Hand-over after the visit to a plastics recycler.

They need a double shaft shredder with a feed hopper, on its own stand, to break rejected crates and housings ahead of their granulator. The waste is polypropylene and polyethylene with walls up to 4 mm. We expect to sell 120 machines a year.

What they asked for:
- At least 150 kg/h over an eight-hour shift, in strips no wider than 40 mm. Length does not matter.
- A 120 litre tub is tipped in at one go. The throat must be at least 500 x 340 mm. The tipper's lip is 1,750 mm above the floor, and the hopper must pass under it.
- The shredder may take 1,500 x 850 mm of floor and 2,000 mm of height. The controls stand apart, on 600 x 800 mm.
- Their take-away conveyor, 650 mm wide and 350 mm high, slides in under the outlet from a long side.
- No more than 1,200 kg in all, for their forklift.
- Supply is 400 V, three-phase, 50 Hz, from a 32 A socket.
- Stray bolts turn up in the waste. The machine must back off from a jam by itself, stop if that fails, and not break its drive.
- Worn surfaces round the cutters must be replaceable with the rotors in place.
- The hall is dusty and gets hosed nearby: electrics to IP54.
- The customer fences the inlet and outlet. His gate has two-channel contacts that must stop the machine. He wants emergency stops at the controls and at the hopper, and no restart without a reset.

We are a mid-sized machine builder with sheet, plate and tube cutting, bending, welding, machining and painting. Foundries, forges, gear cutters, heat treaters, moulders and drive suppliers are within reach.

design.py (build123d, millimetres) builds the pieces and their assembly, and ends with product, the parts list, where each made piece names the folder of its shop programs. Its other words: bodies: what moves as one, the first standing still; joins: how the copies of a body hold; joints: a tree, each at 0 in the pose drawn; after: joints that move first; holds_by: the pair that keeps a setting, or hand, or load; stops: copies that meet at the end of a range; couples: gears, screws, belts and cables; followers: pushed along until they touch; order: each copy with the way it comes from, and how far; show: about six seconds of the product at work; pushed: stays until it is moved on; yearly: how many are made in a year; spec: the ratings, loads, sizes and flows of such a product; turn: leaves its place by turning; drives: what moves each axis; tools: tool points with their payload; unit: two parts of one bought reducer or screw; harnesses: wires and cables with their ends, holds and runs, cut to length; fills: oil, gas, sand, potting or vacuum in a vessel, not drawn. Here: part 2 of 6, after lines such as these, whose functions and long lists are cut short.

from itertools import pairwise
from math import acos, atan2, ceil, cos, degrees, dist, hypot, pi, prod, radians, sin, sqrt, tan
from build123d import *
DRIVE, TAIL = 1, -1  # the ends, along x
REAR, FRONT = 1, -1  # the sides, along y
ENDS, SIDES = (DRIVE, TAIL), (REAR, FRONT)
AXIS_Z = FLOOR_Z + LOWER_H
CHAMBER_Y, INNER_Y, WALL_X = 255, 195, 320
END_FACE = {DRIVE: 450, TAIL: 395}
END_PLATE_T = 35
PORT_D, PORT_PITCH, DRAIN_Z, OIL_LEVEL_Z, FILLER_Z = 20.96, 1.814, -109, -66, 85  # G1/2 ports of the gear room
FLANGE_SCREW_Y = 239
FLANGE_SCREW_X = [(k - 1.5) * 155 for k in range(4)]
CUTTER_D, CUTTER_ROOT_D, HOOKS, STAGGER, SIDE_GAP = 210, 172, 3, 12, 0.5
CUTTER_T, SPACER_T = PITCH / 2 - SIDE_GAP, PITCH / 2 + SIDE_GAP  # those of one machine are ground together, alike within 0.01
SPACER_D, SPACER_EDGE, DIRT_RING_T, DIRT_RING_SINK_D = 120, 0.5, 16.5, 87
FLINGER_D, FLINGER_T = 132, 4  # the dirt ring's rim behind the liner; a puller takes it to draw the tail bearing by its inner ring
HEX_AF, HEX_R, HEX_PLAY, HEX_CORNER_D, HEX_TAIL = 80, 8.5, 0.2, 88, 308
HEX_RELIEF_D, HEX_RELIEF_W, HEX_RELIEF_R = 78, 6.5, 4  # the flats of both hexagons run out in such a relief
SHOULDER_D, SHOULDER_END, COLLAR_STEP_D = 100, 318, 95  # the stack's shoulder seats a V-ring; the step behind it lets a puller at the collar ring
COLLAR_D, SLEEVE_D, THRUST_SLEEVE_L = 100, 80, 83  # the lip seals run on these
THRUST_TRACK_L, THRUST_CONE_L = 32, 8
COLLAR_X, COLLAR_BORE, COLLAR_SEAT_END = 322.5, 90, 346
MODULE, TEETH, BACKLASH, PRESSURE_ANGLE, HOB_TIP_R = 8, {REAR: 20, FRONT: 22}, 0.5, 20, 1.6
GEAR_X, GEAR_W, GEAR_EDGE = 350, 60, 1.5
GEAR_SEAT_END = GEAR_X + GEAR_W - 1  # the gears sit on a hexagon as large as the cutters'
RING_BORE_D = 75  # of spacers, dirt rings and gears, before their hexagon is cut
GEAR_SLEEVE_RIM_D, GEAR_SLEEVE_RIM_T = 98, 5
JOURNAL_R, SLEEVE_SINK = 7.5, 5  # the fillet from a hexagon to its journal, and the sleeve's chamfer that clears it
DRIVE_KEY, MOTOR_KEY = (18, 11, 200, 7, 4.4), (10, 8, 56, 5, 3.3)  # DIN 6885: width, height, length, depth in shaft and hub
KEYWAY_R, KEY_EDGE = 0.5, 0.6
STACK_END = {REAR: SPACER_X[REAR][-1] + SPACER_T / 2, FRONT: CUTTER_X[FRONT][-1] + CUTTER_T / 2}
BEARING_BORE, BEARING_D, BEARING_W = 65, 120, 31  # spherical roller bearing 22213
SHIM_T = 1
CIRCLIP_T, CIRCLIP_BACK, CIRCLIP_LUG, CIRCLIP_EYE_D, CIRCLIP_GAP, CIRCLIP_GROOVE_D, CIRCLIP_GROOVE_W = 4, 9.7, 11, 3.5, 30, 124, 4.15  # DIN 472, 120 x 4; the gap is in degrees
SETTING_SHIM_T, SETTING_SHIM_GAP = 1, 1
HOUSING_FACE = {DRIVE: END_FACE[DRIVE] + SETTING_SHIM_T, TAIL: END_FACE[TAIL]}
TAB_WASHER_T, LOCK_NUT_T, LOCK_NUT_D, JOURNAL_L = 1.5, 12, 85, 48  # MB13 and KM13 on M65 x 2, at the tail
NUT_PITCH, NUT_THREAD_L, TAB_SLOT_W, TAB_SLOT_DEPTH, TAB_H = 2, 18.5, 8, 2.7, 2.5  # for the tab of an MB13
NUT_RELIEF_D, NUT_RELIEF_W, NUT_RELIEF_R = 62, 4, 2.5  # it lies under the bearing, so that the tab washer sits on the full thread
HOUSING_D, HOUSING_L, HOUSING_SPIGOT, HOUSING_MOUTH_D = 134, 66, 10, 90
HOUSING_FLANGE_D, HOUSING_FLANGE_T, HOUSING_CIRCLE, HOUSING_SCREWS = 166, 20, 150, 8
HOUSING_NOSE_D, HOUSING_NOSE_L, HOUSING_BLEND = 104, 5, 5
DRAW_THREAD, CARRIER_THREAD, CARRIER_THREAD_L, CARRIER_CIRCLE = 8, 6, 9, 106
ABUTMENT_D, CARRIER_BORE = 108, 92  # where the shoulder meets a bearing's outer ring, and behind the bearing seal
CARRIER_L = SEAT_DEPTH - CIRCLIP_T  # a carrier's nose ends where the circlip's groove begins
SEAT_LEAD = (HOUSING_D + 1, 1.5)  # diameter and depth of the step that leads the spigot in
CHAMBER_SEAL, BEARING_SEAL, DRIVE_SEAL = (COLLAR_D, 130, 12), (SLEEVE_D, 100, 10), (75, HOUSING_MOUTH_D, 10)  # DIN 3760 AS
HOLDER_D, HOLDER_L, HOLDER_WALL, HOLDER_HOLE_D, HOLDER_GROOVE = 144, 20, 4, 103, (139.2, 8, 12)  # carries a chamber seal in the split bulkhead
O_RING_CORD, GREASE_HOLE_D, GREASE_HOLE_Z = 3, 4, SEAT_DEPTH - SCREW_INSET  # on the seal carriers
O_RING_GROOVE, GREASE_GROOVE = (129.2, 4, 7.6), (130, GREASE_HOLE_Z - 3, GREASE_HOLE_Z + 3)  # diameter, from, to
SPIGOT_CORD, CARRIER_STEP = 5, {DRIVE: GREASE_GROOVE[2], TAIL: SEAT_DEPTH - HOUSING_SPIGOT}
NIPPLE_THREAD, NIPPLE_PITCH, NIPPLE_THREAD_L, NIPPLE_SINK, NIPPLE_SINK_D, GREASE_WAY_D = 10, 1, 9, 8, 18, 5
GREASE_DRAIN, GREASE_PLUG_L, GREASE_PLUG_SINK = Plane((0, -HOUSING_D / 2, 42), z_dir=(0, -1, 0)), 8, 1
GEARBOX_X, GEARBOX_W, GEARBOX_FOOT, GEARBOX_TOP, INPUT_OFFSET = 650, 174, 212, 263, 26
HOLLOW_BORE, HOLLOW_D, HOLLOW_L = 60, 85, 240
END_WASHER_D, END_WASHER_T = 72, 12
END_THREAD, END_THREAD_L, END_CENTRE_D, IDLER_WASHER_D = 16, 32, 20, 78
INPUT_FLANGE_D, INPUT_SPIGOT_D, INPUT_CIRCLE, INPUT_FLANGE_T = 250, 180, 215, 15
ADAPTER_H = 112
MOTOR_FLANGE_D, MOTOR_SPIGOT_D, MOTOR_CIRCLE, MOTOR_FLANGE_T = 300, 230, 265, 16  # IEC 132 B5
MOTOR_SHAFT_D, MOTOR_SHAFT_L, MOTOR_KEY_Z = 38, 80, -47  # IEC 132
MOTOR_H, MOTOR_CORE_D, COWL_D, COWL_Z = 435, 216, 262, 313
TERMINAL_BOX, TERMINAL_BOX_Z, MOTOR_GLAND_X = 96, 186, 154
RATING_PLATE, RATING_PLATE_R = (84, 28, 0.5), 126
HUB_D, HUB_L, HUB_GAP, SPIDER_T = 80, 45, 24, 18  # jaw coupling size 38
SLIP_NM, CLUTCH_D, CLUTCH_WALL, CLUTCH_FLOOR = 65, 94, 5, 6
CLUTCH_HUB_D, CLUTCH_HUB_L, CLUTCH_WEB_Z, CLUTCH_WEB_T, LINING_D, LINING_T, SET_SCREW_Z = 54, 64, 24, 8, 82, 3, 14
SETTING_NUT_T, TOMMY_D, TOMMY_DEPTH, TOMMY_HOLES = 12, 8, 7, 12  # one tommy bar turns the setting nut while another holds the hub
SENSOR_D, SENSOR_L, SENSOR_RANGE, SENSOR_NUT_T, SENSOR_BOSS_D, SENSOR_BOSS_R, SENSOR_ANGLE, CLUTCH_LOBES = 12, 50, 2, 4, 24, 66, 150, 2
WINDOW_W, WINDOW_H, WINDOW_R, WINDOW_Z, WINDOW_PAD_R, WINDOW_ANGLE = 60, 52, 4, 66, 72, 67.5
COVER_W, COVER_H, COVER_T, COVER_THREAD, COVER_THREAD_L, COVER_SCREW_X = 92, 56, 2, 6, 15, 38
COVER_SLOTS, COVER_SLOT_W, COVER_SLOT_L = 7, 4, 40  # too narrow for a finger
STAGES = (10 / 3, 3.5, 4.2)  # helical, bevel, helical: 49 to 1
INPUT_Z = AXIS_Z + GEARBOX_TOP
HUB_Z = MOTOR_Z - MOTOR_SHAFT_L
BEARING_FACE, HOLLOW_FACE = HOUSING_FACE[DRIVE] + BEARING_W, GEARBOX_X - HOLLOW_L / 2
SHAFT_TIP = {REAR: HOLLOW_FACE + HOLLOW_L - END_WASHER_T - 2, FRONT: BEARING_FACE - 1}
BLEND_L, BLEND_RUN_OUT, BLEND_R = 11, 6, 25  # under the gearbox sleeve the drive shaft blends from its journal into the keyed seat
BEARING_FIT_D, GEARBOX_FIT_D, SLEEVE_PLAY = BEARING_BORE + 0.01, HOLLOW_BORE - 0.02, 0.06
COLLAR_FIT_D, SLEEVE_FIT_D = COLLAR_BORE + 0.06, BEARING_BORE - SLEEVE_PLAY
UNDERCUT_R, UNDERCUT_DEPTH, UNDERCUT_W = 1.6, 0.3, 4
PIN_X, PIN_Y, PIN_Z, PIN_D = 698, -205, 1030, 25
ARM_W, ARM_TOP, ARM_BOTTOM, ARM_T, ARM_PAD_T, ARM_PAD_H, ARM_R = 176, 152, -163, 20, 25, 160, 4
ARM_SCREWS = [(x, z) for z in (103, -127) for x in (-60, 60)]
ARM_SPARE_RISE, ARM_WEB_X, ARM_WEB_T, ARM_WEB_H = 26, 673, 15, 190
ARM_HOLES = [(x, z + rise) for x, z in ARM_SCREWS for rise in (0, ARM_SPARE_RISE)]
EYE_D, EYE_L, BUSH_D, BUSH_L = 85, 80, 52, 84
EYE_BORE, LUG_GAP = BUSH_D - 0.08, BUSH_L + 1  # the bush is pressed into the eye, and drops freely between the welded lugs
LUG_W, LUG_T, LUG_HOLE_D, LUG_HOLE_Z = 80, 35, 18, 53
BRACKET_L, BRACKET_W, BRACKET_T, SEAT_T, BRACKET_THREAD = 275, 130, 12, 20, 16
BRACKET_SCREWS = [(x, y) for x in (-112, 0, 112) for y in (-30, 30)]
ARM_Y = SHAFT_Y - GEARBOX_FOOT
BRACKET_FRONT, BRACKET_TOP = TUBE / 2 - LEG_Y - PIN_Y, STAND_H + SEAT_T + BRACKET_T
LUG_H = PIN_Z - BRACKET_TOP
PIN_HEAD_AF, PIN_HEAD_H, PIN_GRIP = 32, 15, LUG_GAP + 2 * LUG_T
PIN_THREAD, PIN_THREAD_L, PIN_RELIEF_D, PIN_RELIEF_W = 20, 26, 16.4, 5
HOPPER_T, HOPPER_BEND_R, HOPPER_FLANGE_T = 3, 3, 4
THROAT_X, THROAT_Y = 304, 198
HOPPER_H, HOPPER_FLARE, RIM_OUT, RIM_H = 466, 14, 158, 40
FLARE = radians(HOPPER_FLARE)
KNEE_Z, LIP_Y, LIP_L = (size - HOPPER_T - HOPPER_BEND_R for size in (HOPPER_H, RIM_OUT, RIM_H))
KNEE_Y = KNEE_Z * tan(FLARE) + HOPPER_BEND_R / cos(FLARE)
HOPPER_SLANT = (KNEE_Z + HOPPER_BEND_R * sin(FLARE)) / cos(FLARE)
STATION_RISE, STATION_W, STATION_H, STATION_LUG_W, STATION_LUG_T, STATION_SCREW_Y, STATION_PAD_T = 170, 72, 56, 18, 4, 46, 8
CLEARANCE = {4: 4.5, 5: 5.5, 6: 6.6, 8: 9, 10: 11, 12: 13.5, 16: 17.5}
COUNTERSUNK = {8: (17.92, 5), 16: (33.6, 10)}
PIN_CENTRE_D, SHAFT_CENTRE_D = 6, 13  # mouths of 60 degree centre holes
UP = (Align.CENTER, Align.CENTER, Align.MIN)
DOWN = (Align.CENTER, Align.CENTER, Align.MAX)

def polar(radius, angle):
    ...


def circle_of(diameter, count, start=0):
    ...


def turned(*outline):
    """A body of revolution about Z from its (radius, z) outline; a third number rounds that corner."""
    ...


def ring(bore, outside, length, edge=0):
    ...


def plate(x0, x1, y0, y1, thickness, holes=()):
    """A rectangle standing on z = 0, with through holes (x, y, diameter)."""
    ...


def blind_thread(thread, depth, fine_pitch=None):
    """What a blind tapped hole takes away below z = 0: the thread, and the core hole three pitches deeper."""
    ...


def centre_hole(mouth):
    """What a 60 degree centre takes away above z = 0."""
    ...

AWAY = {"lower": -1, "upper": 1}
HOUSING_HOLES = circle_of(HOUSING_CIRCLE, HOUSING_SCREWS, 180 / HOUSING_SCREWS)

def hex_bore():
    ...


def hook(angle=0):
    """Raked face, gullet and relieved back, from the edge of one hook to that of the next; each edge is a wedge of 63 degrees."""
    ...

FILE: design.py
def hook_angles(index):
    return [index * STAGGER + k * 360 / HOOKS for k in range(HOOKS)]


def cutter(index):
    """Three hooks that lead anticlockwise, turned against the hexagon by index steps of the spiral."""
    with BuildPart() as part:
        with BuildSketch():
            make_face([edge for angle in hook_angles(index) for edge in hook(angle)])
            add(hex_bore(), mode=Mode.SUBTRACT)
        extrude(amount=CUTTER_T / 2, both=True)
    return part.part


def make_cutter_a():
    return cutter(0)


def make_cutter_b():
    return cutter(1)


def make_cutter_c():
    return cutter(2)


def make_cutter_d():
    return cutter(3)


def make_cutter_e():
    return cutter(4)


def spacer_blank():
    bore, rim, half, edge = RING_BORE_D / 2, SPACER_D / 2, SPACER_T / 2, SPACER_EDGE
    return turned((bore, -half), (rim - edge, -half), (rim, edge - half), (rim, half - edge), (rim - edge, half), (bore, half))


def dirt_ring_blank():
    """The flinger lies toward +Z, where a countersink clears the fillet of the shaft's shoulder."""
    bore, sink, rim, flinger, half, edge = RING_BORE_D / 2, DIRT_RING_SINK_D / 2, SPACER_D / 2, FLINGER_D / 2, DIRT_RING_T / 2, SPACER_EDGE
    return turned(
        (bore, -half), (rim - edge, -half), (rim, edge - half), (rim, half - FLINGER_T, 1), (flinger, half - FLINGER_T), (flinger, half - edge), (flinger - edge, half),
        (sink, half), (bore, half - sink + bore),
    )


def stack_ring(blank):
    with BuildPart() as part:
        add(blank)
        extrude(hex_bore(), amount=SPACER_T, both=True, mode=Mode.SUBTRACT)
    return part.part


def make_spacer():
    return stack_ring(spacer_blank())


def make_dirt_ring():
    return stack_ring(dirt_ring_blank())


def bearing_start(side, end):
    return HOUSING_FACE[DRIVE] if end == DRIVE else STACK_END[side] + DIRT_RING_T + THRUST_SLEEVE_L


def key_seat(key, diameter, middle):
    with BuildPart() as part:
        with BuildSketch(Plane((0, diameter / 2 - key[3], middle), x_dir=(0, 0, 1), z_dir=(0, 1, 0))):
            SlotOverall(key[2], key[0])
        extrude(amount=key[1])
    return part.part


def undercut(diameter, shoulder, radius=UNDERCUT_R):
    floor, stop = diameter / 2 - UNDERCUT_DEPTH, shoulder + UNDERCUT_W + radius - UNDERCUT_R
    return [(floor, shoulder, radius), (floor, stop - 1), (diameter / 2, stop)]


def nut_thread(side):
    """Outward from the tail bearing's seat: the relief, and the thread M65 x 2 with its chamfers."""
    crest, neck, tip = BEARING_BORE / 2, NUT_RELIEF_D / 2, bearing_start(side, TAIL) + JOURNAL_L
    start, relief = tip - NUT_THREAD_L, tip - NUT_THREAD_L - NUT_RELIEF_W
    outline = [(BEARING_FIT_D / 2, relief), (neck, relief + 1, NUT_RELIEF_R), (neck, start, NUT_RELIEF_R), (crest, start + 1), (crest, tip - crest + neck), (neck, tip)]
    return [(r, -z, *radius) for r, z, *radius in outline]


def drive_journal(side):
    """Outward from the drive end bearing's seat. The idler shaft ends in the bearing; the drive shaft runs on through the sleeve to its keyed shaft 60."""
    seat, land, stub, tip = BEARING_FIT_D / 2, SLEEVE_FIT_D / 2, GEARBOX_FIT_D / 2, SHAFT_TIP[side]
    seat_end, waist = SHAFT_TIP[FRONT] - 1, HOLLOW_FACE - BLEND_RUN_OUT
    if side == FRONT:
        return [(seat, seat_end), (seat - 1, tip)]
    return [
        (seat, seat_end), (land, seat_end + 1), (land, waist - BLEND_L), (stub - 2 * UNDERCUT_DEPTH, waist, BLEND_R), (stub, HOLLOW_FACE),
        (stub, tip - 3), (stub - 1.5, tip),
    ]


def shaft_blank(side):
    """As turned and ground: tail journal, body, shoulder, the seats of collar ring and gear, and drive journal."""
    body, neck, rim, step, collar = (d / 2 for d in (HEX_CORNER_D, HEX_RELIEF_D, SHOULDER_D, COLLAR_STEP_D, COLLAR_FIT_D))
    tail, shoulder, tip = -bearing_start(side, TAIL) - JOURNAL_L, STACK_END[side] + DIRT_RING_T, SHAFT_TIP[side]
    with BuildPart() as part:
        add(turned(
            (0, tail), *reversed(nut_thread(side)), *[(r, -z, *radius) for r, z, *radius in reversed(undercut(BEARING_FIT_D, HEX_TAIL, JOURNAL_R))],
            (body - 2, -HEX_TAIL), (body, 2 - HEX_TAIL), (body, shoulder - HEX_RELIEF_W - body + neck), (neck, shoulder - HEX_RELIEF_W, HEX_RELIEF_R),
            (neck, shoulder, HEX_RELIEF_R), (rim, shoulder), (rim, SHOULDER_END), (step, SHOULDER_END + 1), (step, COLLAR_X),
            *undercut(COLLAR_FIT_D, COLLAR_X), (collar, COLLAR_SEAT_END - 2), (collar - 0.5, COLLAR_SEAT_END),
            (neck, COLLAR_SEAT_END, HEX_RELIEF_R), (neck, COLLAR_SEAT_END + HEX_RELIEF_W, HEX_RELIEF_R), (body, COLLAR_SEAT_END + HEX_RELIEF_W + body - neck),
            (body, GEAR_SEAT_END - 2), (body - 2, GEAR_SEAT_END), *undercut(BEARING_FIT_D, GEAR_SEAT_END, JOURNAL_R), *drive_journal(side), (0, tip),
        ))
        with Locations((0, 0, tail)):
            add(centre_hole(SHAFT_CENTRE_D), mode=Mode.SUBTRACT)
        with Locations(Location((0, 0, tip), (180, 0, 0))):
            add(centre_hole(END_CENTRE_D), mode=Mode.SUBTRACT)
    return part.part


def hex_seats(side):
    """From and to: the stack's hexagon between the tail journal and the shoulder, and the gear's."""
    return [(-HEX_TAIL, STACK_END[side] + DIRT_RING_T - HEX_RELIEF_R), (COLLAR_SEAT_END + HEX_RELIEF_R, GEAR_SEAT_END)]


def tab_slot(side):
    return -bearing_start(side, TAIL) - (BEARING_W + JOURNAL_L) / 2


def shaft(side):
    """Both bearing seats take a 22213."""
    with BuildPart() as part:
        add(shaft_blank(side))
        for start, stop in hex_seats(side):
            with BuildSketch(Plane.XY.offset(start)):
                Circle(SHOULDER_D / 2)
                RegularPolygon((HEX_AF - HEX_PLAY) / 2, 6, major_radius=False, mode=Mode.SUBTRACT)
            extrude(amount=stop - start, mode=Mode.SUBTRACT)
        # slot for the tab of the lock washer
        with BuildSketch(Plane((0, BEARING_BORE / 2 - TAB_SLOT_DEPTH, 0), x_dir=(0, 0, 1), z_dir=(0, 1, 0))):
            with Locations((tab_slot(side), 0)):
                SlotCenterToCenter(JOURNAL_L - BEARING_W, TAB_SLOT_W)
        extrude(amount=2 * TAB_SLOT_DEPTH, mode=Mode.SUBTRACT)
        with Locations((0, 0, SHAFT_TIP[side])):
            add(blind_thread(END_THREAD, END_THREAD_L), mode=Mode.SUBTRACT)
    return part.part


def make_idler_shaft():
    return shaft(FRONT)


def make_drive_shaft():
    with BuildPart() as part:
        add(shaft(REAR))
        add(key_seat(DRIVE_KEY, HOLLOW_BORE, GEARBOX_X), mode=Mode.SUBTRACT)
    return part.part


def keyed_bore(diameter, key):
    with BuildSketch() as sketch:
        Circle(diameter / 2)
        RectangleRounded(key[0], diameter / 2 + key[4], KEYWAY_R, align=(Align.CENTER, Align.MIN))
    return sketch.sketch


def gear_blank(teeth):
    return ring(RING_BORE_D, MODULE * (teeth + 2), GEAR_W, GEAR_EDGE)


def tooth_side(teeth):
    """Root fillet and involute flank as the hob generates them, each as (radius, degrees from the middle of the gap)."""
    pitch, slope = MODULE * teeth / 2, radians(PRESSURE_ANGLE)
    base, tip, half_gap, depth = pitch * cos(slope), pitch + MODULE, (pi * MODULE + BACKLASH) / 4, 1.25 * MODULE - HOB_TIP_R
    land = half_gap - depth * tan(slope) - HOB_TIP_R / cos(slope)

    def trochoid(lean):
        across, up = depth * tan(lean) + HOB_TIP_R * sin(lean), pitch - depth - HOB_TIP_R * cos(lean)
        return hypot(across, up), degrees(atan2(across, up) - (depth * tan(lean) - land) / pitch)

    def involute(radius):
        return radius, degrees(half_gap / pitch - tan(slope) + slope + tan(acos(base / radius)) - acos(base / radius))

    root = [trochoid((pi / 2 - slope) * sin(k * pi / 16) / sin(6 * pi / 16)) for k in range(7)]
    return root, [root[-1], *[involute(root[-1][0] + (tip - root[-1][0]) * (k / 6) ** 1.5) for k in range(1, 7)]]


def gear(teeth):
    """Spur gear with a tooth over a flat of its bore."""
    root, flank = tooth_side(teeth)
    with BuildPart() as part:
        add(gear_blank(teeth))
        with BuildSketch(mode=Mode.PRIVATE) as gap:
            with BuildLine():
                for curve in (root, flank):
                    Spline(*[polar(*point) for point in curve])
                CenterArc((0, 0), root[0][0], 0, root[0][1])
                Line(polar(*flank[-1]), (flank[-1][0] + MODULE, 0))
                mirror(about=Plane.XZ)
            make_face()
        with BuildSketch():
            with PolarLocations(0, teeth, 90 + 180 / teeth):
                add(gap.sketch)
            add(hex_bore())
        extrude(amount=GEAR_W, mode=Mode.SUBTRACT)
    return part.part


def make_drive_gear():
    return gear(TEETH[REAR])


def make_idler_gear():
    return gear(TEETH[FRONT])


def make_collar_ring():  # the hardened track of a chamber seal, shrunk on so that it can be renewed; the gear bears on its end
    bore, track, length = COLLAR_BORE / 2, COLLAR_D / 2, GEAR_X - COLLAR_X
    return turned((bore + 1.5, 0), (track - 0.5, 0), (track, 0.5), (track, length - 4), (track - 2, length), (bore + 0.5, length), (bore, length - 0.5), (bore, 1.5))


def make_gear_sleeve():  # clamps the gear and carries a seal lip
    bore, rim, track, length = (BEARING_BORE + SLEEVE_PLAY) / 2, GEAR_SLEEVE_RIM_D / 2, SLEEVE_D / 2, HOUSING_FACE[DRIVE] - GEAR_X - GEAR_W
    return turned(
        (bore + SLEEVE_SINK, 0), (rim - 1, 0), (rim, 1), (rim, GEAR_SLEEVE_RIM_T), (track + 2, GEAR_SLEEVE_RIM_T), (track, GEAR_SLEEVE_RIM_T + 2),
        (track, length - 3), (track - 1, length), (bore + 1, length), (bore, length - 1), (bore, SLEEVE_SINK),
    )


def make_thrust_sleeve():  # passes the tail nut's force to the stack and carries a V-ring and two seal lips
    bore, large, small, length, step = (BEARING_BORE + SLEEVE_PLAY) / 2, COLLAR_D / 2, SLEEVE_D / 2, THRUST_SLEEVE_L, THRUST_TRACK_L
    return turned(
        (bore + SLEEVE_SINK, 0), (large - 0.5, 0), (large, 0.5), (large, step - 4), (large - 2, step), (small, step + THRUST_CONE_L), (small, length - 3), (small - 1, length),
        (bore + 1, length), (bore, length - 1), (bore, SLEEVE_SINK),
    )


def make_gearbox_sleeve():  # the hollow shaft is drawn against it, and it against the bearing's inner ring; it carries a seal lip
    bore, track, length = BEARING_BORE / 2, DRIVE_SEAL[0] / 2, HOLLOW_FACE - BEARING_FACE
    return turned((bore + 0.5, 0), (track - 0.5, 0), (track, 0.5), (track, length - 2), (track - 0.7, length), (bore + 0.5, length), (bore, length - 0.5), (bore, 0.5))


DRAW_HOLES, CARRIER_HOLES = circle_of(HOUSING_CIRCLE, 2, 90), circle_of(CARRIER_CIRCLE, 2, 45)

def make_bearing_housing():
    """Its flange bears on z = 0; housing seat 22213, 120 H7, with a groove DIN 472; the mouth takes a lip seal or an end cap."""
    body, flange, seat, mouth = HOUSING_D / 2, HOUSING_FLANGE_D / 2, BEARING_D / 2, HOUSING_MOUTH_D / 2
    spigot, shoulder, face, mouth_floor = body - 0.02, BEARING_W + SHIM_T, HOUSING_L - HOUSING_NOSE_L, HOUSING_L - DRIVE_SEAL[2] - 1
    nose, abutment = HOUSING_NOSE_D / 2, ABUTMENT_D / 2
    with BuildPart() as part:
        add(turned(
            (seat + 1, -HOUSING_SPIGOT), (spigot - 1, -HOUSING_SPIGOT), (spigot, 1 - HOUSING_SPIGOT), (spigot, 0), (flange, 0),
            (flange, HOUSING_FLANGE_T - 1), (flange - 1, HOUSING_FLANGE_T), (body, HOUSING_FLANGE_T), (body, face, HOUSING_BLEND),
            (nose, face), (nose, HOUSING_L - 1), (nose - 1, HOUSING_L), (mouth + 0.5, HOUSING_L), (mouth, HOUSING_L - 1), (mouth, mouth_floor),
            (mouth - 3, mouth_floor), (mouth - 3, mouth_floor - 3), (abutment, mouth_floor - 3), (abutment, shoulder), (seat, shoulder), (seat, 2 - HOUSING_SPIGOT),
        ))
        with Locations((0, 0, -CIRCLIP_T)):
            Cylinder(CIRCLIP_GROOVE_D / 2, CIRCLIP_GROOVE_W, align=UP, mode=Mode.SUBTRACT)
        for holes, diameter in ((HOUSING_HOLES, CLEARANCE[8]), (DRAW_HOLES, DRAW_THREAD)):
            with Locations(*[(x, y, HOUSING_FLANGE_T) for x, y in holes]):
                Hole(diameter / 2)
        with Locations(GREASE_DRAIN):
            Hole(NIPPLE_THREAD / 2, body - abutment + 1)
    return part.part


def make_setting_shim():
    """Half a ring above the X axis; its slots, for four screws and a jack screw, all open toward the split."""
    bore = SEAT_LEAD[0] / 2
    with BuildPart() as part:
        with BuildSketch() as sketch:
            Circle(HOUSING_FLANGE_D / 2)
            Circle(bore, mode=Mode.SUBTRACT)
            for x, y in HOUSING_HOLES + DRAW_HOLES:
                if y > 0:
                    SlotCenterPoint((x, 0), (x, y), CLEARANCE[8], mode=Mode.SUBTRACT)
            split(bisect_by=Plane.ZX.offset(SETTING_SHIM_GAP / 2))
            fillet(sketch.vertices().filter_by(lambda corner: hypot(corner.X, corner.Y) < bore + 1), 1)
        extrude(amount=SETTING_SHIM_T)
    return part.part


def carrier(end):  # lies behind the housing; its O-ring shuts the seat, and a groove and two holes pass grease to the bearing
    rim, nose, seal, bore, step = HOUSING_D / 2 - 0.04, BEARING_D / 2 - 0.15, BEARING_SEAL[1] / 2, CARRIER_BORE / 2, CARRIER_STEP[end]
    grooves = [corner for d, start, stop in (O_RING_GROOVE, GREASE_GROOVE) for corner in ((rim, start), (d / 2, start), (d / 2, stop), (rim, stop))]
    outside = grooves[:-1] if end == DRIVE else [*grooves, (rim, step)]
    with BuildPart() as part:
        add(turned(
            (seal + 0.5, 0), (rim - 1, 0), (rim, 1), *outside, (nose, step), (nose, CARRIER_L - 1), (nose - 1, CARRIER_L),
            (bore + 1, CARRIER_L), (bore, CARRIER_L - 1), (bore, BEARING_SEAL[2]), (seal, BEARING_SEAL[2]), (seal, 1),
        ))
        with Locations(Location((0, 0, GREASE_HOLE_Z), (90, 0, 0))):
            Hole(GREASE_HOLE_D / 2)
    return part.part


def make_locating_carrier():  # behind the locating bearing, at the drive end
    with BuildPart() as part:
        add(carrier(DRIVE))
        with Locations(*[(x, y, CARRIER_L) for x, y in CARRIER_HOLES]):
            add(blind_thread(CARRIER_THREAD, CARRIER_THREAD_L), mode=Mode.SUBTRACT)
    return part.part


def make_seal_carrier():  # at the tail its nose leaves the bearing room to float
    return carrier(TAIL)


def make_seal_holder():
    """Seat for a seal DIN 3760, 130 H8, with its lead-in; the V-ring runs on the face z = 0."""
    hole, seat, rim = HOLDER_HOLE_D / 2, CHAMBER_SEAL[1] / 2, HOLDER_D / 2 - 0.04
    floor, start, stop = HOLDER_GROOVE[0] / 2, *HOLDER_GROOVE[1:]
    return turned(
        (hole, 0), (rim - 0.5, 0), (rim, 0.5), (rim, start), (floor, start), (floor, stop), (rim, stop), (rim, HOLDER_L - 1), (rim - 1, HOLDER_L),
        (seat + 0.5, HOLDER_L), (seat, HOLDER_L - 2), (seat, HOLDER_WALL), (hole, HOLDER_WALL),
    )


def shaft_washer(diameter):
    with BuildPart() as part:
        Cylinder(diameter / 2, END_WASHER_T, align=UP)
        chamfer(part.edges().filter_by(GeomType.CIRCLE), 0.5)
        with Locations((0, 0, END_WASHER_T)):
            CounterSinkHole(CLEARANCE[END_THREAD] / 2, COUNTERSUNK[END_THREAD][0] / 2, counter_sink_angle=90)
    return part.part


def make_end_washer():
    return shaft_washer(END_WASHER_D - 0.5)


def make_idler_washer():  # passes through the housing's mouth, and bears on the bearing's inner ring
    return shaft_washer(IDLER_WASHER_D)


# ---------------------------------------------------------------- torque arm and bracket


def make_arm_plate():
    holes = [(x, z, CLEARANCE[16]) for x, z in ARM_HOLES]
    with BuildPart() as part:
        add(plate(-ARM_W / 2, ARM_W / 2, ARM_BOTTOM, ARM_TOP, ARM_T, holes))
        fillet(part.edges().filter_by(Axis.Z).filter_by(lambda edge: abs(edge.center().X) > ARM_W / 2 - 1), ARM_R)
        Box(ARM_W, ARM_PAD_H, ARM_PAD_T, align=UP)
    return part.part


def make_arm_web():
    """The origin is on the pin, the arm's plate toward +X."""
    back, pad = ARM_Y - ARM_T - PIN_Y, ARM_PAD_T - ARM_T
    with BuildPart() as part:
        with BuildSketch():
            Polygon((0, -EYE_D / 2 - 2), (back - 3, -ARM_WEB_H / 2), (back, -ARM_WEB_H / 2), (back, ARM_WEB_H / 2), (back - 3, ARM_WEB_H / 2), (0, EYE_D / 2 + 2), align=None)
            Circle(EYE_D / 2, mode=Mode.SUBTRACT)
            with Locations((back, 0)):
                Rectangle(2 * pad, ARM_PAD_H + 1, mode=Mode.SUBTRACT)
        extrude(amount=ARM_WEB_T / 2, both=True)
    return part.part


def make_arm_eye():
    return ring(EYE_BORE, EYE_D, EYE_L, 2)


def bracket_plate(thickness, hole):
    """The origin lies under the pin; the front edge reaches the stand's long rail."""
    return plate(-BRACKET_L / 2, BRACKET_L / 2, BRACKET_FRONT, BRACKET_FRONT + BRACKET_W, thickness, [(x, y, hole) for x, y in BRACKET_SCREWS])


def make_seat_plate():
    return bracket_plate(SEAT_T, BRACKET_THREAD)


def make_bracket_foot():
    return bracket_plate(BRACKET_T, CLEARANCE[BRACKET_THREAD])


def make_bracket_lug():
    with BuildPart() as part:
        with BuildSketch():
            Rectangle(LUG_W, LUG_H, align=(Align.CENTER, Align.MAX))
            Circle(LUG_W / 2)
        extrude(amount=LUG_T)
        Hole(PIN_D / 2)
        with Locations((0, LUG_HOLE_Z - LUG_H)):
            Hole(LUG_HOLE_D / 2)
    return part.part


def make_torque_pin():
    """Its head bears on z = 0; the far end is M20, behind a relief that lies in the lug."""
    shank, crest, neck = PIN_D / 2 - 0.05, PIN_THREAD / 2, PIN_RELIEF_D / 2
    shoulder, tip = PIN_RELIEF_W - PIN_GRIP, -PIN_GRIP - PIN_THREAD_L
    with BuildPart() as part:
        with BuildSketch():
            RegularPolygon(PIN_HEAD_AF / 2, 6, major_radius=False)
        extrude(amount=PIN_HEAD_H)
        Cone(PIN_HEAD_AF / 2 - 1 + PIN_HEAD_H / tan(radians(30)), PIN_HEAD_AF / 2 - 1, PIN_HEAD_H, align=UP, mode=Mode.INTERSECT)
        add(turned(
            (0, tip), (neck, tip), (crest, tip + crest - neck), (crest, -PIN_GRIP), (neck, -PIN_GRIP), (neck, shoulder),
            (shank - 1, shoulder), (shank, shoulder + 2), (shank, 0), (0, 0),
        ))
        with Locations((0, 0, tip)):
            add(centre_hole(PIN_CENTRE_D), mode=Mode.SUBTRACT)
    return part.part


# ---------------------------------------------------------------- hopper


def bend(plane, centre, radius, thickness, start, stop):
    """The section of a bend between two angles, as a sketch on that plane."""
    wedge = [(0, 0), *[polar(3 * (radius + thickness), a) for a in (start, (start + stop) / 2, stop)]]
    with BuildSketch(plane) as sketch:
        with Locations(centre):
            Circle(radius + thickness)
            Circle(radius, mode=Mode.SUBTRACT)
            Polygon(*wedge, align=None, mode=Mode.INTERSECT)
    return sketch.sketch


def hopper_widths(half, between):
    """Half a wall's width at its foot, its knee and its lip. The end walls stand between the side walls."""
    inset = HOPPER_T if between else 0
    low = half - inset / cos(FLARE)
    return low, low + HOPPER_SLANT * sin(FLARE), half + RIM_OUT - inset


def hopper_wall(half, between):
    """Leans out toward +Y from its lower outer edge, then folds out and down as the rim."""
    t, r = HOPPER_T, HOPPER_BEND_R
    low, high, lip = hopper_widths(half, between)
    with BuildPart() as part:
        with BuildSketch(Plane((0, 0, 0), x_dir=(1, 0, 0), z_dir=(0, -cos(FLARE), sin(FLARE)))):
            Polygon((-low, 0), (low, 0), (high, HOPPER_SLANT), (-high, HOPPER_SLANT), align=None)
        extrude(amount=t)
        extrude(bend(Plane.YZ, (KNEE_Y, KNEE_Z), r, t, 90, 180 - HOPPER_FLARE), amount=high, both=True)
        with BuildSketch(Plane.XY.offset(HOPPER_H - t)):
            Polygon((-half - KNEE_Y, KNEE_Y), (half + KNEE_Y, KNEE_Y), (half + LIP_Y, LIP_Y), (-half - LIP_Y, LIP_Y), align=None)
        extrude(amount=t)
        extrude(bend(Plane.YZ, (LIP_Y, KNEE_Z), r, t, 0, 90), amount=half + LIP_Y, both=True)
        with Locations((0, RIM_OUT - t / 2, KNEE_Z)):
            Box(2 * lip, t, LIP_L, align=DOWN)
    return part.part


def make_hopper_side():
    return hopper_wall(THROAT_X, between=False)


def make_hopper_end():
    return hopper_wall(THROAT_Y, between=True)


def make_hopper_flange():
    holes = [(x, side * FLANGE_SCREW_Y, CLEARANCE[12]) for x in FLANGE_SCREW_X for side in SIDES]
    with BuildPart() as part:
        add(plate(END_PLATE_T - END_FACE[TAIL], END_FACE[DRIVE] - END_PLATE_T, -CHAMBER_Y, CHAMBER_Y, HOPPER_FLANGE_T, holes))
        with BuildSketch():
            RectangleRounded(2 * (THROAT_X - HOPPER_T), 2 * (THROAT_Y - HOPPER_T), 2)
        extrude(amount=HOPPER_FLANGE_T, mode=Mode.SUBTRACT)
    return part.part


STATION_SCREWS = [(0, way * STATION_SCREW_Y) for way in AWAY.values()]


def make_station_pad():
    reach = STATION_SCREW_Y + STATION_LUG_W / 2
    return plate(-STATION_W / 2, STATION_W / 2, -reach, reach, STATION_PAD_T, [(x, y, 6) for x, y in STATION_SCREWS])


# ---------------------------------------------------------------- bought drive units

# The gearbox's wheels are drawn as their pitch bodies and its bearings as their envelopes
WHEEL_D, BEVEL_WHEEL_D, BEVEL_Y, OIL_ROOM_X, OIL_ROOM_TOP = 210, 140, -95, 62, 195
FIRST_STAGE_Z, FIRST_STAGE_W, SMALL_BEARING_D, MESH_GAP = 170, 22, 62, 0.3
PINION_D, BEVEL_PINION_D = WHEEL_D / STAGES[2], BEVEL_WHEEL_D / STAGES[1]
INPUT_PINION_D = 2 * (-BEVEL_Y - INPUT_OFFSET) / (1 + STAGES[0])
BEVEL_Z = sqrt(((WHEEL_D + PINION_D) / 2) ** 2 - BEVEL_Y**2)
UPRIGHT_BEARING_Z, UPRIGHT_BEARING_W = OIL_ROOM_TOP + 4, 20
INPUT_HUB_TOP = HUB_Z - HUB_GAP - AXIS_Z
FOOT_HOLES = [(x, -GEARBOX_FOOT, PIN_Z + z - AXIS_Z) for x, z in ARM_SCREWS]
STUD_PLACES, MOTOR_BOLT_PLACES = circle_of(INPUT_CIRCLE, 4), circle_of(MOTOR_CIRCLE, 4, 45)
STUD_L, STUD_DEPTH = 50, 18
CASE_X, CASE_BACK, CASE_BOTTOM, CASE_KNEE, CASE_WALL, CASE_SLOPE, CASE_BLEND = 78, 124, -122, 180, 12, 35, 5
HEAD_Z, HEAD_TOP, HEAD_FLAT, NECK_D, HEAD_PLUG = 185, 252, 96, 200, (-192, 228)
CASE_RIB_X, CASE_RIB_Y, CASE_RIB_T, BULGE_D, BULGE_Y = 92, range(-78, 60, 34), 8, 182, -122
OUTPUT_BOSS_D, OUTPUT_BOSS_X, OUTPUT_SPIGOT_D, SCALLOP_D, SCALLOP_AT = 220, 115, 152, 100, polar(134, 162)
OUTPUT_HOLES = [polar(94, angle) for angle in (30, 90, 135, -30, -90, -135)]
# Drain, oil level and breather, G1/2, as the upright mounting position wants them
GEARBOX_PORTS = [
    Plane((0, 0, CASE_BOTTOM), z_dir=(0, 0, -1)), Plane((-38, CASE_BACK, 120), z_dir=(0, 1, 0)),
    Plane(Vector(-38, CASE_BACK, CASE_KNEE) + (0, *polar(24, 180 - CASE_SLOPE)), z_dir=(0, *polar(1, 90 - CASE_SLOPE))),
]
ADAPTER_D, ADAPTER_BORE, BELL_T, ADAPTER_RIB_T = 125, 100, 17, 12
CLUTCH_BORE, LINING_Z = CLUTCH_HUB_D + 0.1, (CLUTCH_WEB_Z - LINING_T, CLUTCH_WEB_Z + CLUTCH_WEB_T)
SENSOR_BOSS = Plane((*polar(SENSOR_BOSS_R, SENSOR_ANGLE), HUB_Z + SET_SCREW_Z - INPUT_Z), x_dir=(0, 0, 1), z_dir=polar(1, SENSOR_ANGLE))
SENSOR_BOSS_L = SENSOR_BOSS_R - ADAPTER_BORE / 2
WINDOW_PAD = Plane((*polar(WINDOW_PAD_R, WINDOW_ANGLE), WINDOW_Z), x_dir=polar(1, WINDOW_ANGLE + 90), z_dir=polar(1, WINDOW_ANGLE))
COVER_SCREWS = [(way * COVER_SCREW_X, 0) for way in SIDES]
FIN_T, FIN_PITCH, FIN_Z, SHIELD_Z, WINDING_HEAD = 3, 16, 48, COWL_Z + 38, 48
BOX_FLOOR_X, BOX_SEAM_X, LID_X, LID_W, GLAND_THREAD_L = 120, 132, 176, 118, 14
SEAM = 1.5  # width and depth of the joints of end shield, terminal box and lid
LID_SEAT_X, LID_GASKET_T, LID_GASKET_GAP, LID_FACE_X, LID_THREAD = LID_X + 5, 1.2, 1, LID_X + 12, 5
LID_SCREWS = [(a * (LID_W / 2 - 7), b * (LID_W / 2 - 7)) for a in SIDES for b in SIDES]
BOX_PLANE = Plane.YZ.shift_origin((0, 0, TERMINAL_BOX_Z))
# The seats of the ring lugs on the M5 studs in the terminal box, and the earth screw on the frame
MOTOR_STUD, MOTOR_STUD_L, MOTOR_STUD_PITCH = 5, 10, 20
MOTOR_STUDS = {**{name: (-12, k * MOTOR_STUD_PITCH, 146) for name, k in (("U1", 1), ("V1", 0), ("W1", -1))}, "PE": (-30, -35, 140)}
MOTOR_EARTH = Plane((0, 127, 36), x_dir=(0, 0, -1), z_dir=(0, 1, 0))
RATING_PAD = Location(Plane((*polar(RATING_PLATE_R, -45), TERMINAL_BOX_Z), x_dir=(0, 0, 1), z_dir=(1, -1, 0)))


def case_outline(front, inset):
    """The gearbox's body seen along the hollow shaft, or the oil room within its wall."""
    back, bottom, knee = CASE_BACK - inset, CASE_BOTTOM + inset, CASE_KNEE - inset * tan(radians(45 - CASE_SLOPE / 2))
    top = OIL_ROOM_TOP if inset else HEAD_TOP - CASE_WALL
    with BuildSketch(Plane.YZ) as sketch:
        Polygon((front, bottom), (back, bottom), (back, knee), (back - (top - knee) / tan(radians(CASE_SLOPE)), top), (front, top), align=None)
        fillet(sketch.vertices().group_by(Axis.X)[-1].sort_by(Axis.Y)[0], 100 - inset)
    return sketch.sketch


def output_bosses():
    """Along Z, both ways: each has a spigot and six holes for a flange, and a scallop toward the foot."""
    rim, face, spigot = OUTPUT_BOSS_D / 2, OUTPUT_BOSS_X, OUTPUT_SPIGOT_D / 2
    with BuildPart() as part:
        add(turned((0, 0), (rim + 9, 0), (rim + 9, CASE_X), (rim + 2, CASE_X, 6), (rim, face, 2), (spigot, face), (spigot, face + 2), (0, face + 2)))
        with Locations((*SCALLOP_AT, 0)):
            add(turned((0, CASE_X), (SCALLOP_D / 2 - 2, CASE_X, 6), (SCALLOP_D / 2, face + 2), (0, face + 2)), mode=Mode.SUBTRACT)
        with Locations(*[(x, y, face) for x, y in OUTPUT_HOLES]):
            Hole(12 / 2, 20)
        mirror(about=Plane.XY)
    return part.part


def make_gearbox_case():
    """The origin is the middle of the hollow shaft, which lies along X; the foot faces -Y."""
    foot, wide, neck, flange = -GEARBOX_FOOT, GEARBOX_W / 2, NECK_D / 2, INPUT_FLANGE_D / 2
    with BuildPart() as part:
        # body, foot and head
        extrude(case_outline(foot + 8, 0), amount=CASE_X, both=True)
        fillet(part.edges().filter_by(Plane.YZ), CASE_BLEND - 1)
        with BuildPart() as sole:
            with Locations((0, foot, CASE_BOTTOM)):
                Box(GEARBOX_W, 30, PIN_Z + ARM_TOP - AXIS_Z - CASE_BOTTOM, align=(Align.CENTER, Align.MIN, Align.MIN))
            fillet(sole.edges().filter_by(lambda edge: edge.center().Y > foot), CASE_BLEND)
        with BuildPart() as head:
            with BuildSketch(Plane.XY.offset(HEAD_Z)):
                Polygon((-HEAD_FLAT / 2, foot + 1), (HEAD_FLAT / 2, foot + 1), (wide, foot + 7), (wide, -INPUT_OFFSET), (-wide, -INPUT_OFFSET), (-wide, foot + 7), align=None)
            extrude(amount=HEAD_TOP - HEAD_Z)
            fillet(head.edges(), CASE_BLEND)
        # the bulge round the bevel stage, and the ribs down both sides
        with BuildSketch(Plane.XY.offset(70)):
            with Locations((0, BULGE_Y)):
                Ellipse(BULGE_D / 2, BULGE_Y - foot - 20)
            with Locations(*[(0, y) for y in CASE_RIB_Y]):
                SlotOverall(2 * CASE_RIB_X, CASE_RIB_T)
        extrude(amount=HEAD_Z + CASE_BLEND - 70)
        # neck and input flange
        with Locations((0, -INPUT_OFFSET)):
            add(turned((0, HEAD_Z), (neck, HEAD_Z, CASE_BLEND), (neck, 222, 10), (flange, GEARBOX_TOP - INPUT_FLANGE_T, CASE_BLEND), (flange, GEARBOX_TOP), (0, GEARBOX_TOP)))
        # output bosses, and the sunk plug in the head
        with Locations(Plane.YZ):
            add(output_bosses())
            with Locations((*HEAD_PLUG, wide)):
                Hole(25 / 2, 4)
            with Locations((*HEAD_PLUG, wide - 8)):
                add(socket_head(22, 9, 8))
            with Locations((CASE_BACK + 12, CASE_KNEE - 15, -8)):  # lifting lug
                add(ring(22, 50, 16, 2))
        # oil room with its ports, and the seats of the four shafts
        extrude(case_outline(foot + 3 * CASE_WALL, CASE_WALL), amount=OIL_ROOM_X, both=True, mode=Mode.SUBTRACT)
        with Locations(*GEARBOX_PORTS):
            Cylinder(PORT_D / 2, CASE_WALL + 2, align=DOWN, mode=Mode.SUBTRACT)
        with Locations(Plane.YZ):
            Hole(HOLLOW_D / 2 + 0.05)
            with Locations((BEVEL_Y, BEVEL_Z)):
                Cylinder(SMALL_BEARING_D / 2 + 0.05, 2 * (OIL_ROOM_X + 12), mode=Mode.SUBTRACT)
        with Locations((0, BEVEL_Y, UPRIGHT_BEARING_Z - 0.05), (0, -INPUT_OFFSET, UPRIGHT_BEARING_Z - 0.05)):
            Cylinder(SMALL_BEARING_D / 2 + 0.05, UPRIGHT_BEARING_W + 0.1, align=UP, mode=Mode.SUBTRACT)
            Hole(20, 30)
        with Locations((0, -INPUT_OFFSET, GEARBOX_TOP)):
            Hole(INPUT_SPIGOT_D / 2, 5)
            Hole(HUB_D / 2 + 5, GEARBOX_TOP - INPUT_HUB_TOP + HUB_L + 2)
            with Locations(*STUD_PLACES):
                Hole(12 / 2, STUD_DEPTH + 3)
        with Locations(*[Location(hole, (90, 0, 0)) for hole in FOOT_HOLES]):
            Hole(16 / 2, 30)
    return part.part


def make_gearbox_hollow_shaft():
    """Along Z about its middle: keyed hub 60, and the output wheel."""
    with BuildPart() as part:
        Cylinder(HOLLOW_D / 2, HOLLOW_L)
        Cylinder(55, 2 * OIL_ROOM_X - 0.2)
        with Locations((0, 0, -30)):
            Cylinder(WHEEL_D / 2 - MESH_GAP, 50)
        extrude(keyed_bore(HOLLOW_BORE, DRIVE_KEY), amount=HOLLOW_L, both=True, mode=Mode.SUBTRACT)
        with Locations((0, 0, HOLLOW_L / 2)):
            Hole(END_WASHER_D / 2, END_WASHER_T)
    return part.part


def make_gearbox_pinion_shaft():
    """Along Z: the last pinion, and the bevel wheel, whose apex is the origin."""
    end, seat, pinion, wheel, heel = OIL_ROOM_X + 11.9, SMALL_BEARING_D / 2, PINION_D / 2, BEVEL_WHEEL_D / 2, BEVEL_PINION_D / 2
    return turned(
        (0, -end), (seat, -end), (seat, 14 - end), (pinion, 14 - end), (pinion, 0.65 * heel + MESH_GAP), (0.65 * wheel, 0.65 * heel + MESH_GAP), (wheel, heel + MESH_GAP),
        (wheel - 5, heel + 18), (pinion, heel + 18), (pinion, end - 14), (seat, end - 14), (seat, end), (0, end),
    )


def upright_shaft(gear_d):
    """A gear of the first stage and the bearing above it; z counts from the hollow shaft."""
    with BuildPart() as part:
        with Locations((0, 0, FIRST_STAGE_Z)):
            Cylinder(gear_d / 2 - MESH_GAP / 2, FIRST_STAGE_W, align=UP)
            Cylinder(15, UPRIGHT_BEARING_Z - FIRST_STAGE_Z, align=UP)
        with Locations((0, 0, UPRIGHT_BEARING_Z)):
            Cylinder(SMALL_BEARING_D / 2, UPRIGHT_BEARING_W, align=UP)
    return part.part


def make_gearbox_bevel_shaft():
    heel, heel_z, toe_z = BEVEL_PINION_D / 2, BEVEL_Z + BEVEL_WHEEL_D / 2, BEVEL_Z + 0.65 * BEVEL_WHEEL_D / 2
    with BuildPart() as part:
        add(upright_shaft(INPUT_PINION_D * STAGES[0]))
        add(turned((0, toe_z), (0.65 * heel, toe_z), (heel, heel_z), (15, heel_z + 2), (15, FIRST_STAGE_Z), (0, FIRST_STAGE_Z)))
    return part.part


def claws(start, count, width):
    """Sectors of the jaw coupling, each so many degrees wide."""
    with BuildSketch() as sketch:
        with PolarLocations(0, count, start):
            Polygon(polar(15, -width / 2), polar(HUB_D, -width / 2), polar(HUB_D, width / 2), polar(15, width / 2), align=None)
        Circle(HUB_D / 2, mode=Mode.INTERSECT)
        Circle(24, mode=Mode.SUBTRACT)
    return sketch.sketch


def make_gearbox_input_shaft():
    """Carries the first pinion, and ends in the lower half of the coupling, whose face is z = 0."""
    with BuildPart() as part:
        Cylinder(HUB_D / 2, HUB_L, align=DOWN)
        Cylinder(15, INPUT_HUB_TOP - UPRIGHT_BEARING_Z, align=DOWN)
        with Locations((0, 0, -INPUT_HUB_TOP)):
            add(upright_shaft(INPUT_PINION_D))
        extrude(claws(45, 4, 22.5), amount=HUB_GAP - 2)
    return part.part


def make_coupling_hub():
    """Keyed hub 38 with an M8 set screw on the key. Its pressure plate, two disc springs and locked setting nut are drawn in one with it"""
    body, rim, flange, top = CLUTCH_HUB_D / 2, LINING_D / 2, LINING_Z[0], LINING_Z[1] + LINING_T
    nut_rim, nut_foot = rim - 5, top + 14
    with BuildPart() as part:
        add(turned(
            (0, 1), (body, 1), (body, CLUTCH_FLOOR + 1), (rim, CLUTCH_FLOOR + 1), (rim, flange), (body, flange), (body, top), (rim, top), (rim, top + 6),
            (body + 3, top + 6), (rim - 1, top + 8), (rim - 1, top + 12), (body + 3, nut_foot), (nut_rim, nut_foot), (nut_rim, nut_foot + SETTING_NUT_T),
            (body, nut_foot + SETTING_NUT_T), (body, CLUTCH_HUB_L), (0, CLUTCH_HUB_L),
        ))
        extrude(keyed_bore(MOTOR_SHAFT_D, MOTOR_KEY), amount=CLUTCH_HUB_L, mode=Mode.SUBTRACT)
        with Locations(Location((0, rim, SET_SCREW_Z), (90, 0, 0))):
            Hole(8 / 2, 20)
        # tommy holes round the nut and the hub's flange
        for radius, count, z in ((nut_rim, TOMMY_HOLES, nut_foot + SETTING_NUT_T / 2), (rim, TOMMY_HOLES // 2, SET_SCREW_Z)):
            with PolarLocations(radius, count):
                with Locations(Location((0, 0, z), (0, 90, 0))):
                    Hole(TOMMY_D / 2, TOMMY_DEPTH)
    return part.part


def make_clutch_drum():
    """Its web lies between the linings, and its claws below z = 0. Its wall is cut away between the lobes, where key and tommy bar reach the hub."""
    bore, rim, wall, top, half_gap = CLUTCH_BORE / 2, CLUTCH_D / 2, CLUTCH_D / 2 - CLUTCH_WALL, LINING_Z[1], 90 / CLUTCH_LOBES
    with BuildPart() as part:
        add(turned((bore, 0), (rim, 0), (rim, top), (bore, top), (bore, CLUTCH_WEB_Z), (wall, CLUTCH_WEB_Z), (wall, CLUTCH_FLOOR), (bore, CLUTCH_FLOOR)))
        with BuildSketch():
            with PolarLocations(0, CLUTCH_LOBES, 90):
                Polygon((0, 0), polar(CLUTCH_D, -half_gap), polar(CLUTCH_D, half_gap), align=None)
            Circle(LINING_D / 2, mode=Mode.SUBTRACT)
        extrude(amount=top, mode=Mode.SUBTRACT)
        extrude(claws(0, 4, 22.5), amount=2 - HUB_GAP)
    return part.part


def make_speed_sensor():
    """Its face is z = 0, and its cable leaves the far end."""
    with BuildPart() as part:
        Cylinder(SENSOR_D / 2, SENSOR_L, align=UP)
        chamfer(part.edges().filter_by(GeomType.CIRCLE), 0.6)
    return part.part


def make_coupling_spider():
    with BuildPart() as part:
        with BuildSketch():
            with PolarLocations(0, 8, 22.5):
                Polygon(polar(15, -11.25), polar(HUB_D, -11.25), polar(HUB_D, 11.25), polar(15, 11.25), align=None)
            Circle(23.5)
            Circle(HUB_D / 2 - 0.5, mode=Mode.INTERSECT)
            Circle(19, mode=Mode.SUBTRACT)
        extrude(amount=SPIDER_T / 2, both=True)
        with PolarLocations(32, 8, 22.5):  # pips keep it midway between the hubs
            Cylinder(3, HUB_GAP)
    return part.part


def make_motor_adapter():
    """Stands on the gearbox at z = 0; four ribs brace its barrel, and its top is an IEC 132 B5 bell."""
    low, high, barrel, bore, under = INPUT_FLANGE_D / 2, MOTOR_FLANGE_D / 2, ADAPTER_D / 2, ADAPTER_BORE / 2, ADAPTER_H - BELL_T
    with BuildPart() as rib:
        with BuildSketch(Plane.XZ):
            Polygon((bore + 1, INPUT_FLANGE_T), (low - 8, INPUT_FLANGE_T), (high - 9, under), (bore + 1, under), align=None)
        extrude(amount=ADAPTER_RIB_T / 2, both=True)
        fillet(rib.edges().group_by(SortBy.LENGTH)[-2], 3)
    with BuildPart() as part:
        add(turned(
            (bore, -4), (INPUT_SPIGOT_D / 2 - 0.02, -4), (INPUT_SPIGOT_D / 2 - 0.02, 0), (low, 0), (low, INPUT_FLANGE_T, 3),
            (barrel, INPUT_FLANGE_T, 8), (barrel, under, 8), (high, under, 4), (high, ADAPTER_H - 1), (high - 1, ADAPTER_H),
            (MOTOR_SPIGOT_D / 2, ADAPTER_H), (MOTOR_SPIGOT_D / 2, ADAPTER_H - 5), (bore, ADAPTER_H - 5),
        ))
        with PolarLocations(0, 4, 22.5):
            add(rib.part)
        # the window's pad hangs from the bell
        with BuildSketch(WINDOW_PAD):
            with Locations((0, WINDOW_R)):
                RectangleRounded(COVER_W, COVER_H + 2 * WINDOW_R, WINDOW_R)
        extrude(amount=-WINDOW_PAD_R / 2)
        Hole(bore)
        with BuildSketch(WINDOW_PAD):
            RectangleRounded(WINDOW_W, WINDOW_H, WINDOW_R)
        extrude(amount=-WINDOW_PAD_R, mode=Mode.SUBTRACT)
        with Locations(WINDOW_PAD):
            with Locations(*COVER_SCREWS):
                add(blind_thread(COVER_THREAD, COVER_THREAD_L), mode=Mode.SUBTRACT)
        with Locations(SENSOR_BOSS):
            Cylinder(SENSOR_BOSS_D / 2, SENSOR_BOSS_L / 2, align=DOWN)
            Hole(SENSOR_D / 2, SENSOR_BOSS_L + 1)
        with Locations(*STUD_PLACES):
            Hole(CLEARANCE[12] / 2, INPUT_FLANGE_T)
        with Locations(*[(x, y, ADAPTER_H) for x, y in MOTOR_BOLT_PLACES]):
            Hole(12 / 2, BELL_T)
        with PolarLocations(low, 2, -16):  # notches to lever it off
            Box(16, 24, 5, align=UP, mode=Mode.SUBTRACT)
    return part.part

def make_adapter_cover():
    with BuildPart() as part:
        with BuildSketch():
            RectangleRounded(COVER_W, COVER_H, WINDOW_R)
            with GridLocations(2 * COVER_SLOT_W, 0, COVER_SLOTS, 1):
                SlotOverall(COVER_SLOT_L, COVER_SLOT_W, rotation=90, mode=Mode.SUBTRACT)
            with Locations(*COVER_SCREWS):
                Circle(CLEARANCE[COVER_THREAD] / 2, mode=Mode.SUBTRACT)
        extrude(amount=COVER_T)
    return part.part


def fan_cowl():
    """With its grille, and three screws on lugs of the end shield."""
    cowl = COWL_D / 2
    with BuildPart() as part:
        add(turned(
            (cowl - 1.5, COWL_Z), (cowl, COWL_Z), (cowl, MOTOR_H - 38, 10), (cowl - 24, MOTOR_H, 8), (0, MOTOR_H),
            (0, MOTOR_H - 1.5), (cowl - 25, MOTOR_H - 1.5, 6.5), (cowl - 1.5, MOTOR_H - 38.5, 8.5),
        ))
        with BuildSketch(Plane.XY.offset(MOTOR_H)):
            for radius in range(96, 30, -12):
                Circle(radius)
                Circle(radius - 8, mode=Mode.SUBTRACT)
            with PolarLocations(0, 3, angular_range=180):
                Rectangle(COWL_D, 6, mode=Mode.SUBTRACT)
        extrude(amount=-2, mode=Mode.SUBTRACT)
        with Locations(*[Plane((x, y, COWL_Z + 15), x_dir=(0, 0, 1), z_dir=(x, y, 0)) for x, y in circle_of(COWL_D - 1, 3, 30)]):
            add(socket_head(11, 6, 4))
            Box(20, 16, cowl - MOTOR_CORE_D / 2 + 2, align=DOWN)
    return part.part


def terminal_box():
    """Z points away from the motor's axis, and X toward the gland."""
    with BuildPart() as part:
        for size, height in ((LID_W, LID_SEAT_X - LID_X), (TERMINAL_BOX, BOX_SEAM_X - LID_X), (TERMINAL_BOX - 4, -80)):
            with BuildSketch(Plane.XY.offset(LID_X)):
                RectangleRounded(size, size, 8)
            extrude(amount=height)
        with BuildSketch(Plane.XY.offset(BOX_SEAM_X)):
            Rectangle(TERMINAL_BOX - 4, TERMINAL_BOX - 4)
            RectangleRounded(TERMINAL_BOX - 4 - 2 * SEAM, TERMINAL_BOX - 4 - 2 * SEAM, 8 - SEAM, mode=Mode.SUBTRACT)
        extrude(amount=-SEAM, mode=Mode.SUBTRACT)
        with Locations(*LID_SCREWS):
            Hole(LID_THREAD / 2)
    return part.part


def box_mouth():
    with BuildSketch() as sketch:
        with Locations((3 - GLAND_THREAD_L / 2, 0)):
            RectangleRounded(TERMINAL_BOX - 6 - GLAND_THREAD_L, TERMINAL_BOX - 12, 4)
    return sketch.sketch


def make_terminal_lid():
    """It lies on its gasket at z = 0."""
    rim = LID_FACE_X - LID_SEAT_X - LID_GASKET_GAP
    with BuildPart() as part:
        with BuildSketch(Plane.XY.offset(rim)):
            RectangleRounded(LID_W - 6, LID_W - 6, 30)
        extrude(amount=16, taper=20)
        fillet(part.edges().group_by(Axis.Z)[-1], 6)
        with BuildSketch():
            RectangleRounded(LID_W, LID_W, 8)
            add(box_mouth(), mode=Mode.SUBTRACT)
            with Locations(*LID_SCREWS):
                Circle(CLEARANCE[LID_THREAD] / 2, mode=Mode.SUBTRACT)
        extrude(amount=rim)
    return part.part


def make_lid_gasket():
    with BuildPart() as part:
        with BuildSketch():
            RectangleRounded(LID_W - 2 * SEAM, LID_W - 2 * SEAM, 8 - SEAM)
            add(box_mouth(), mode=Mode.SUBTRACT)
            with Locations(*LID_SCREWS):
                Circle(CLEARANCE[LID_THREAD] / 2, mode=Mode.SUBTRACT)
        extrude(amount=LID_GASKET_T)
    return part.part
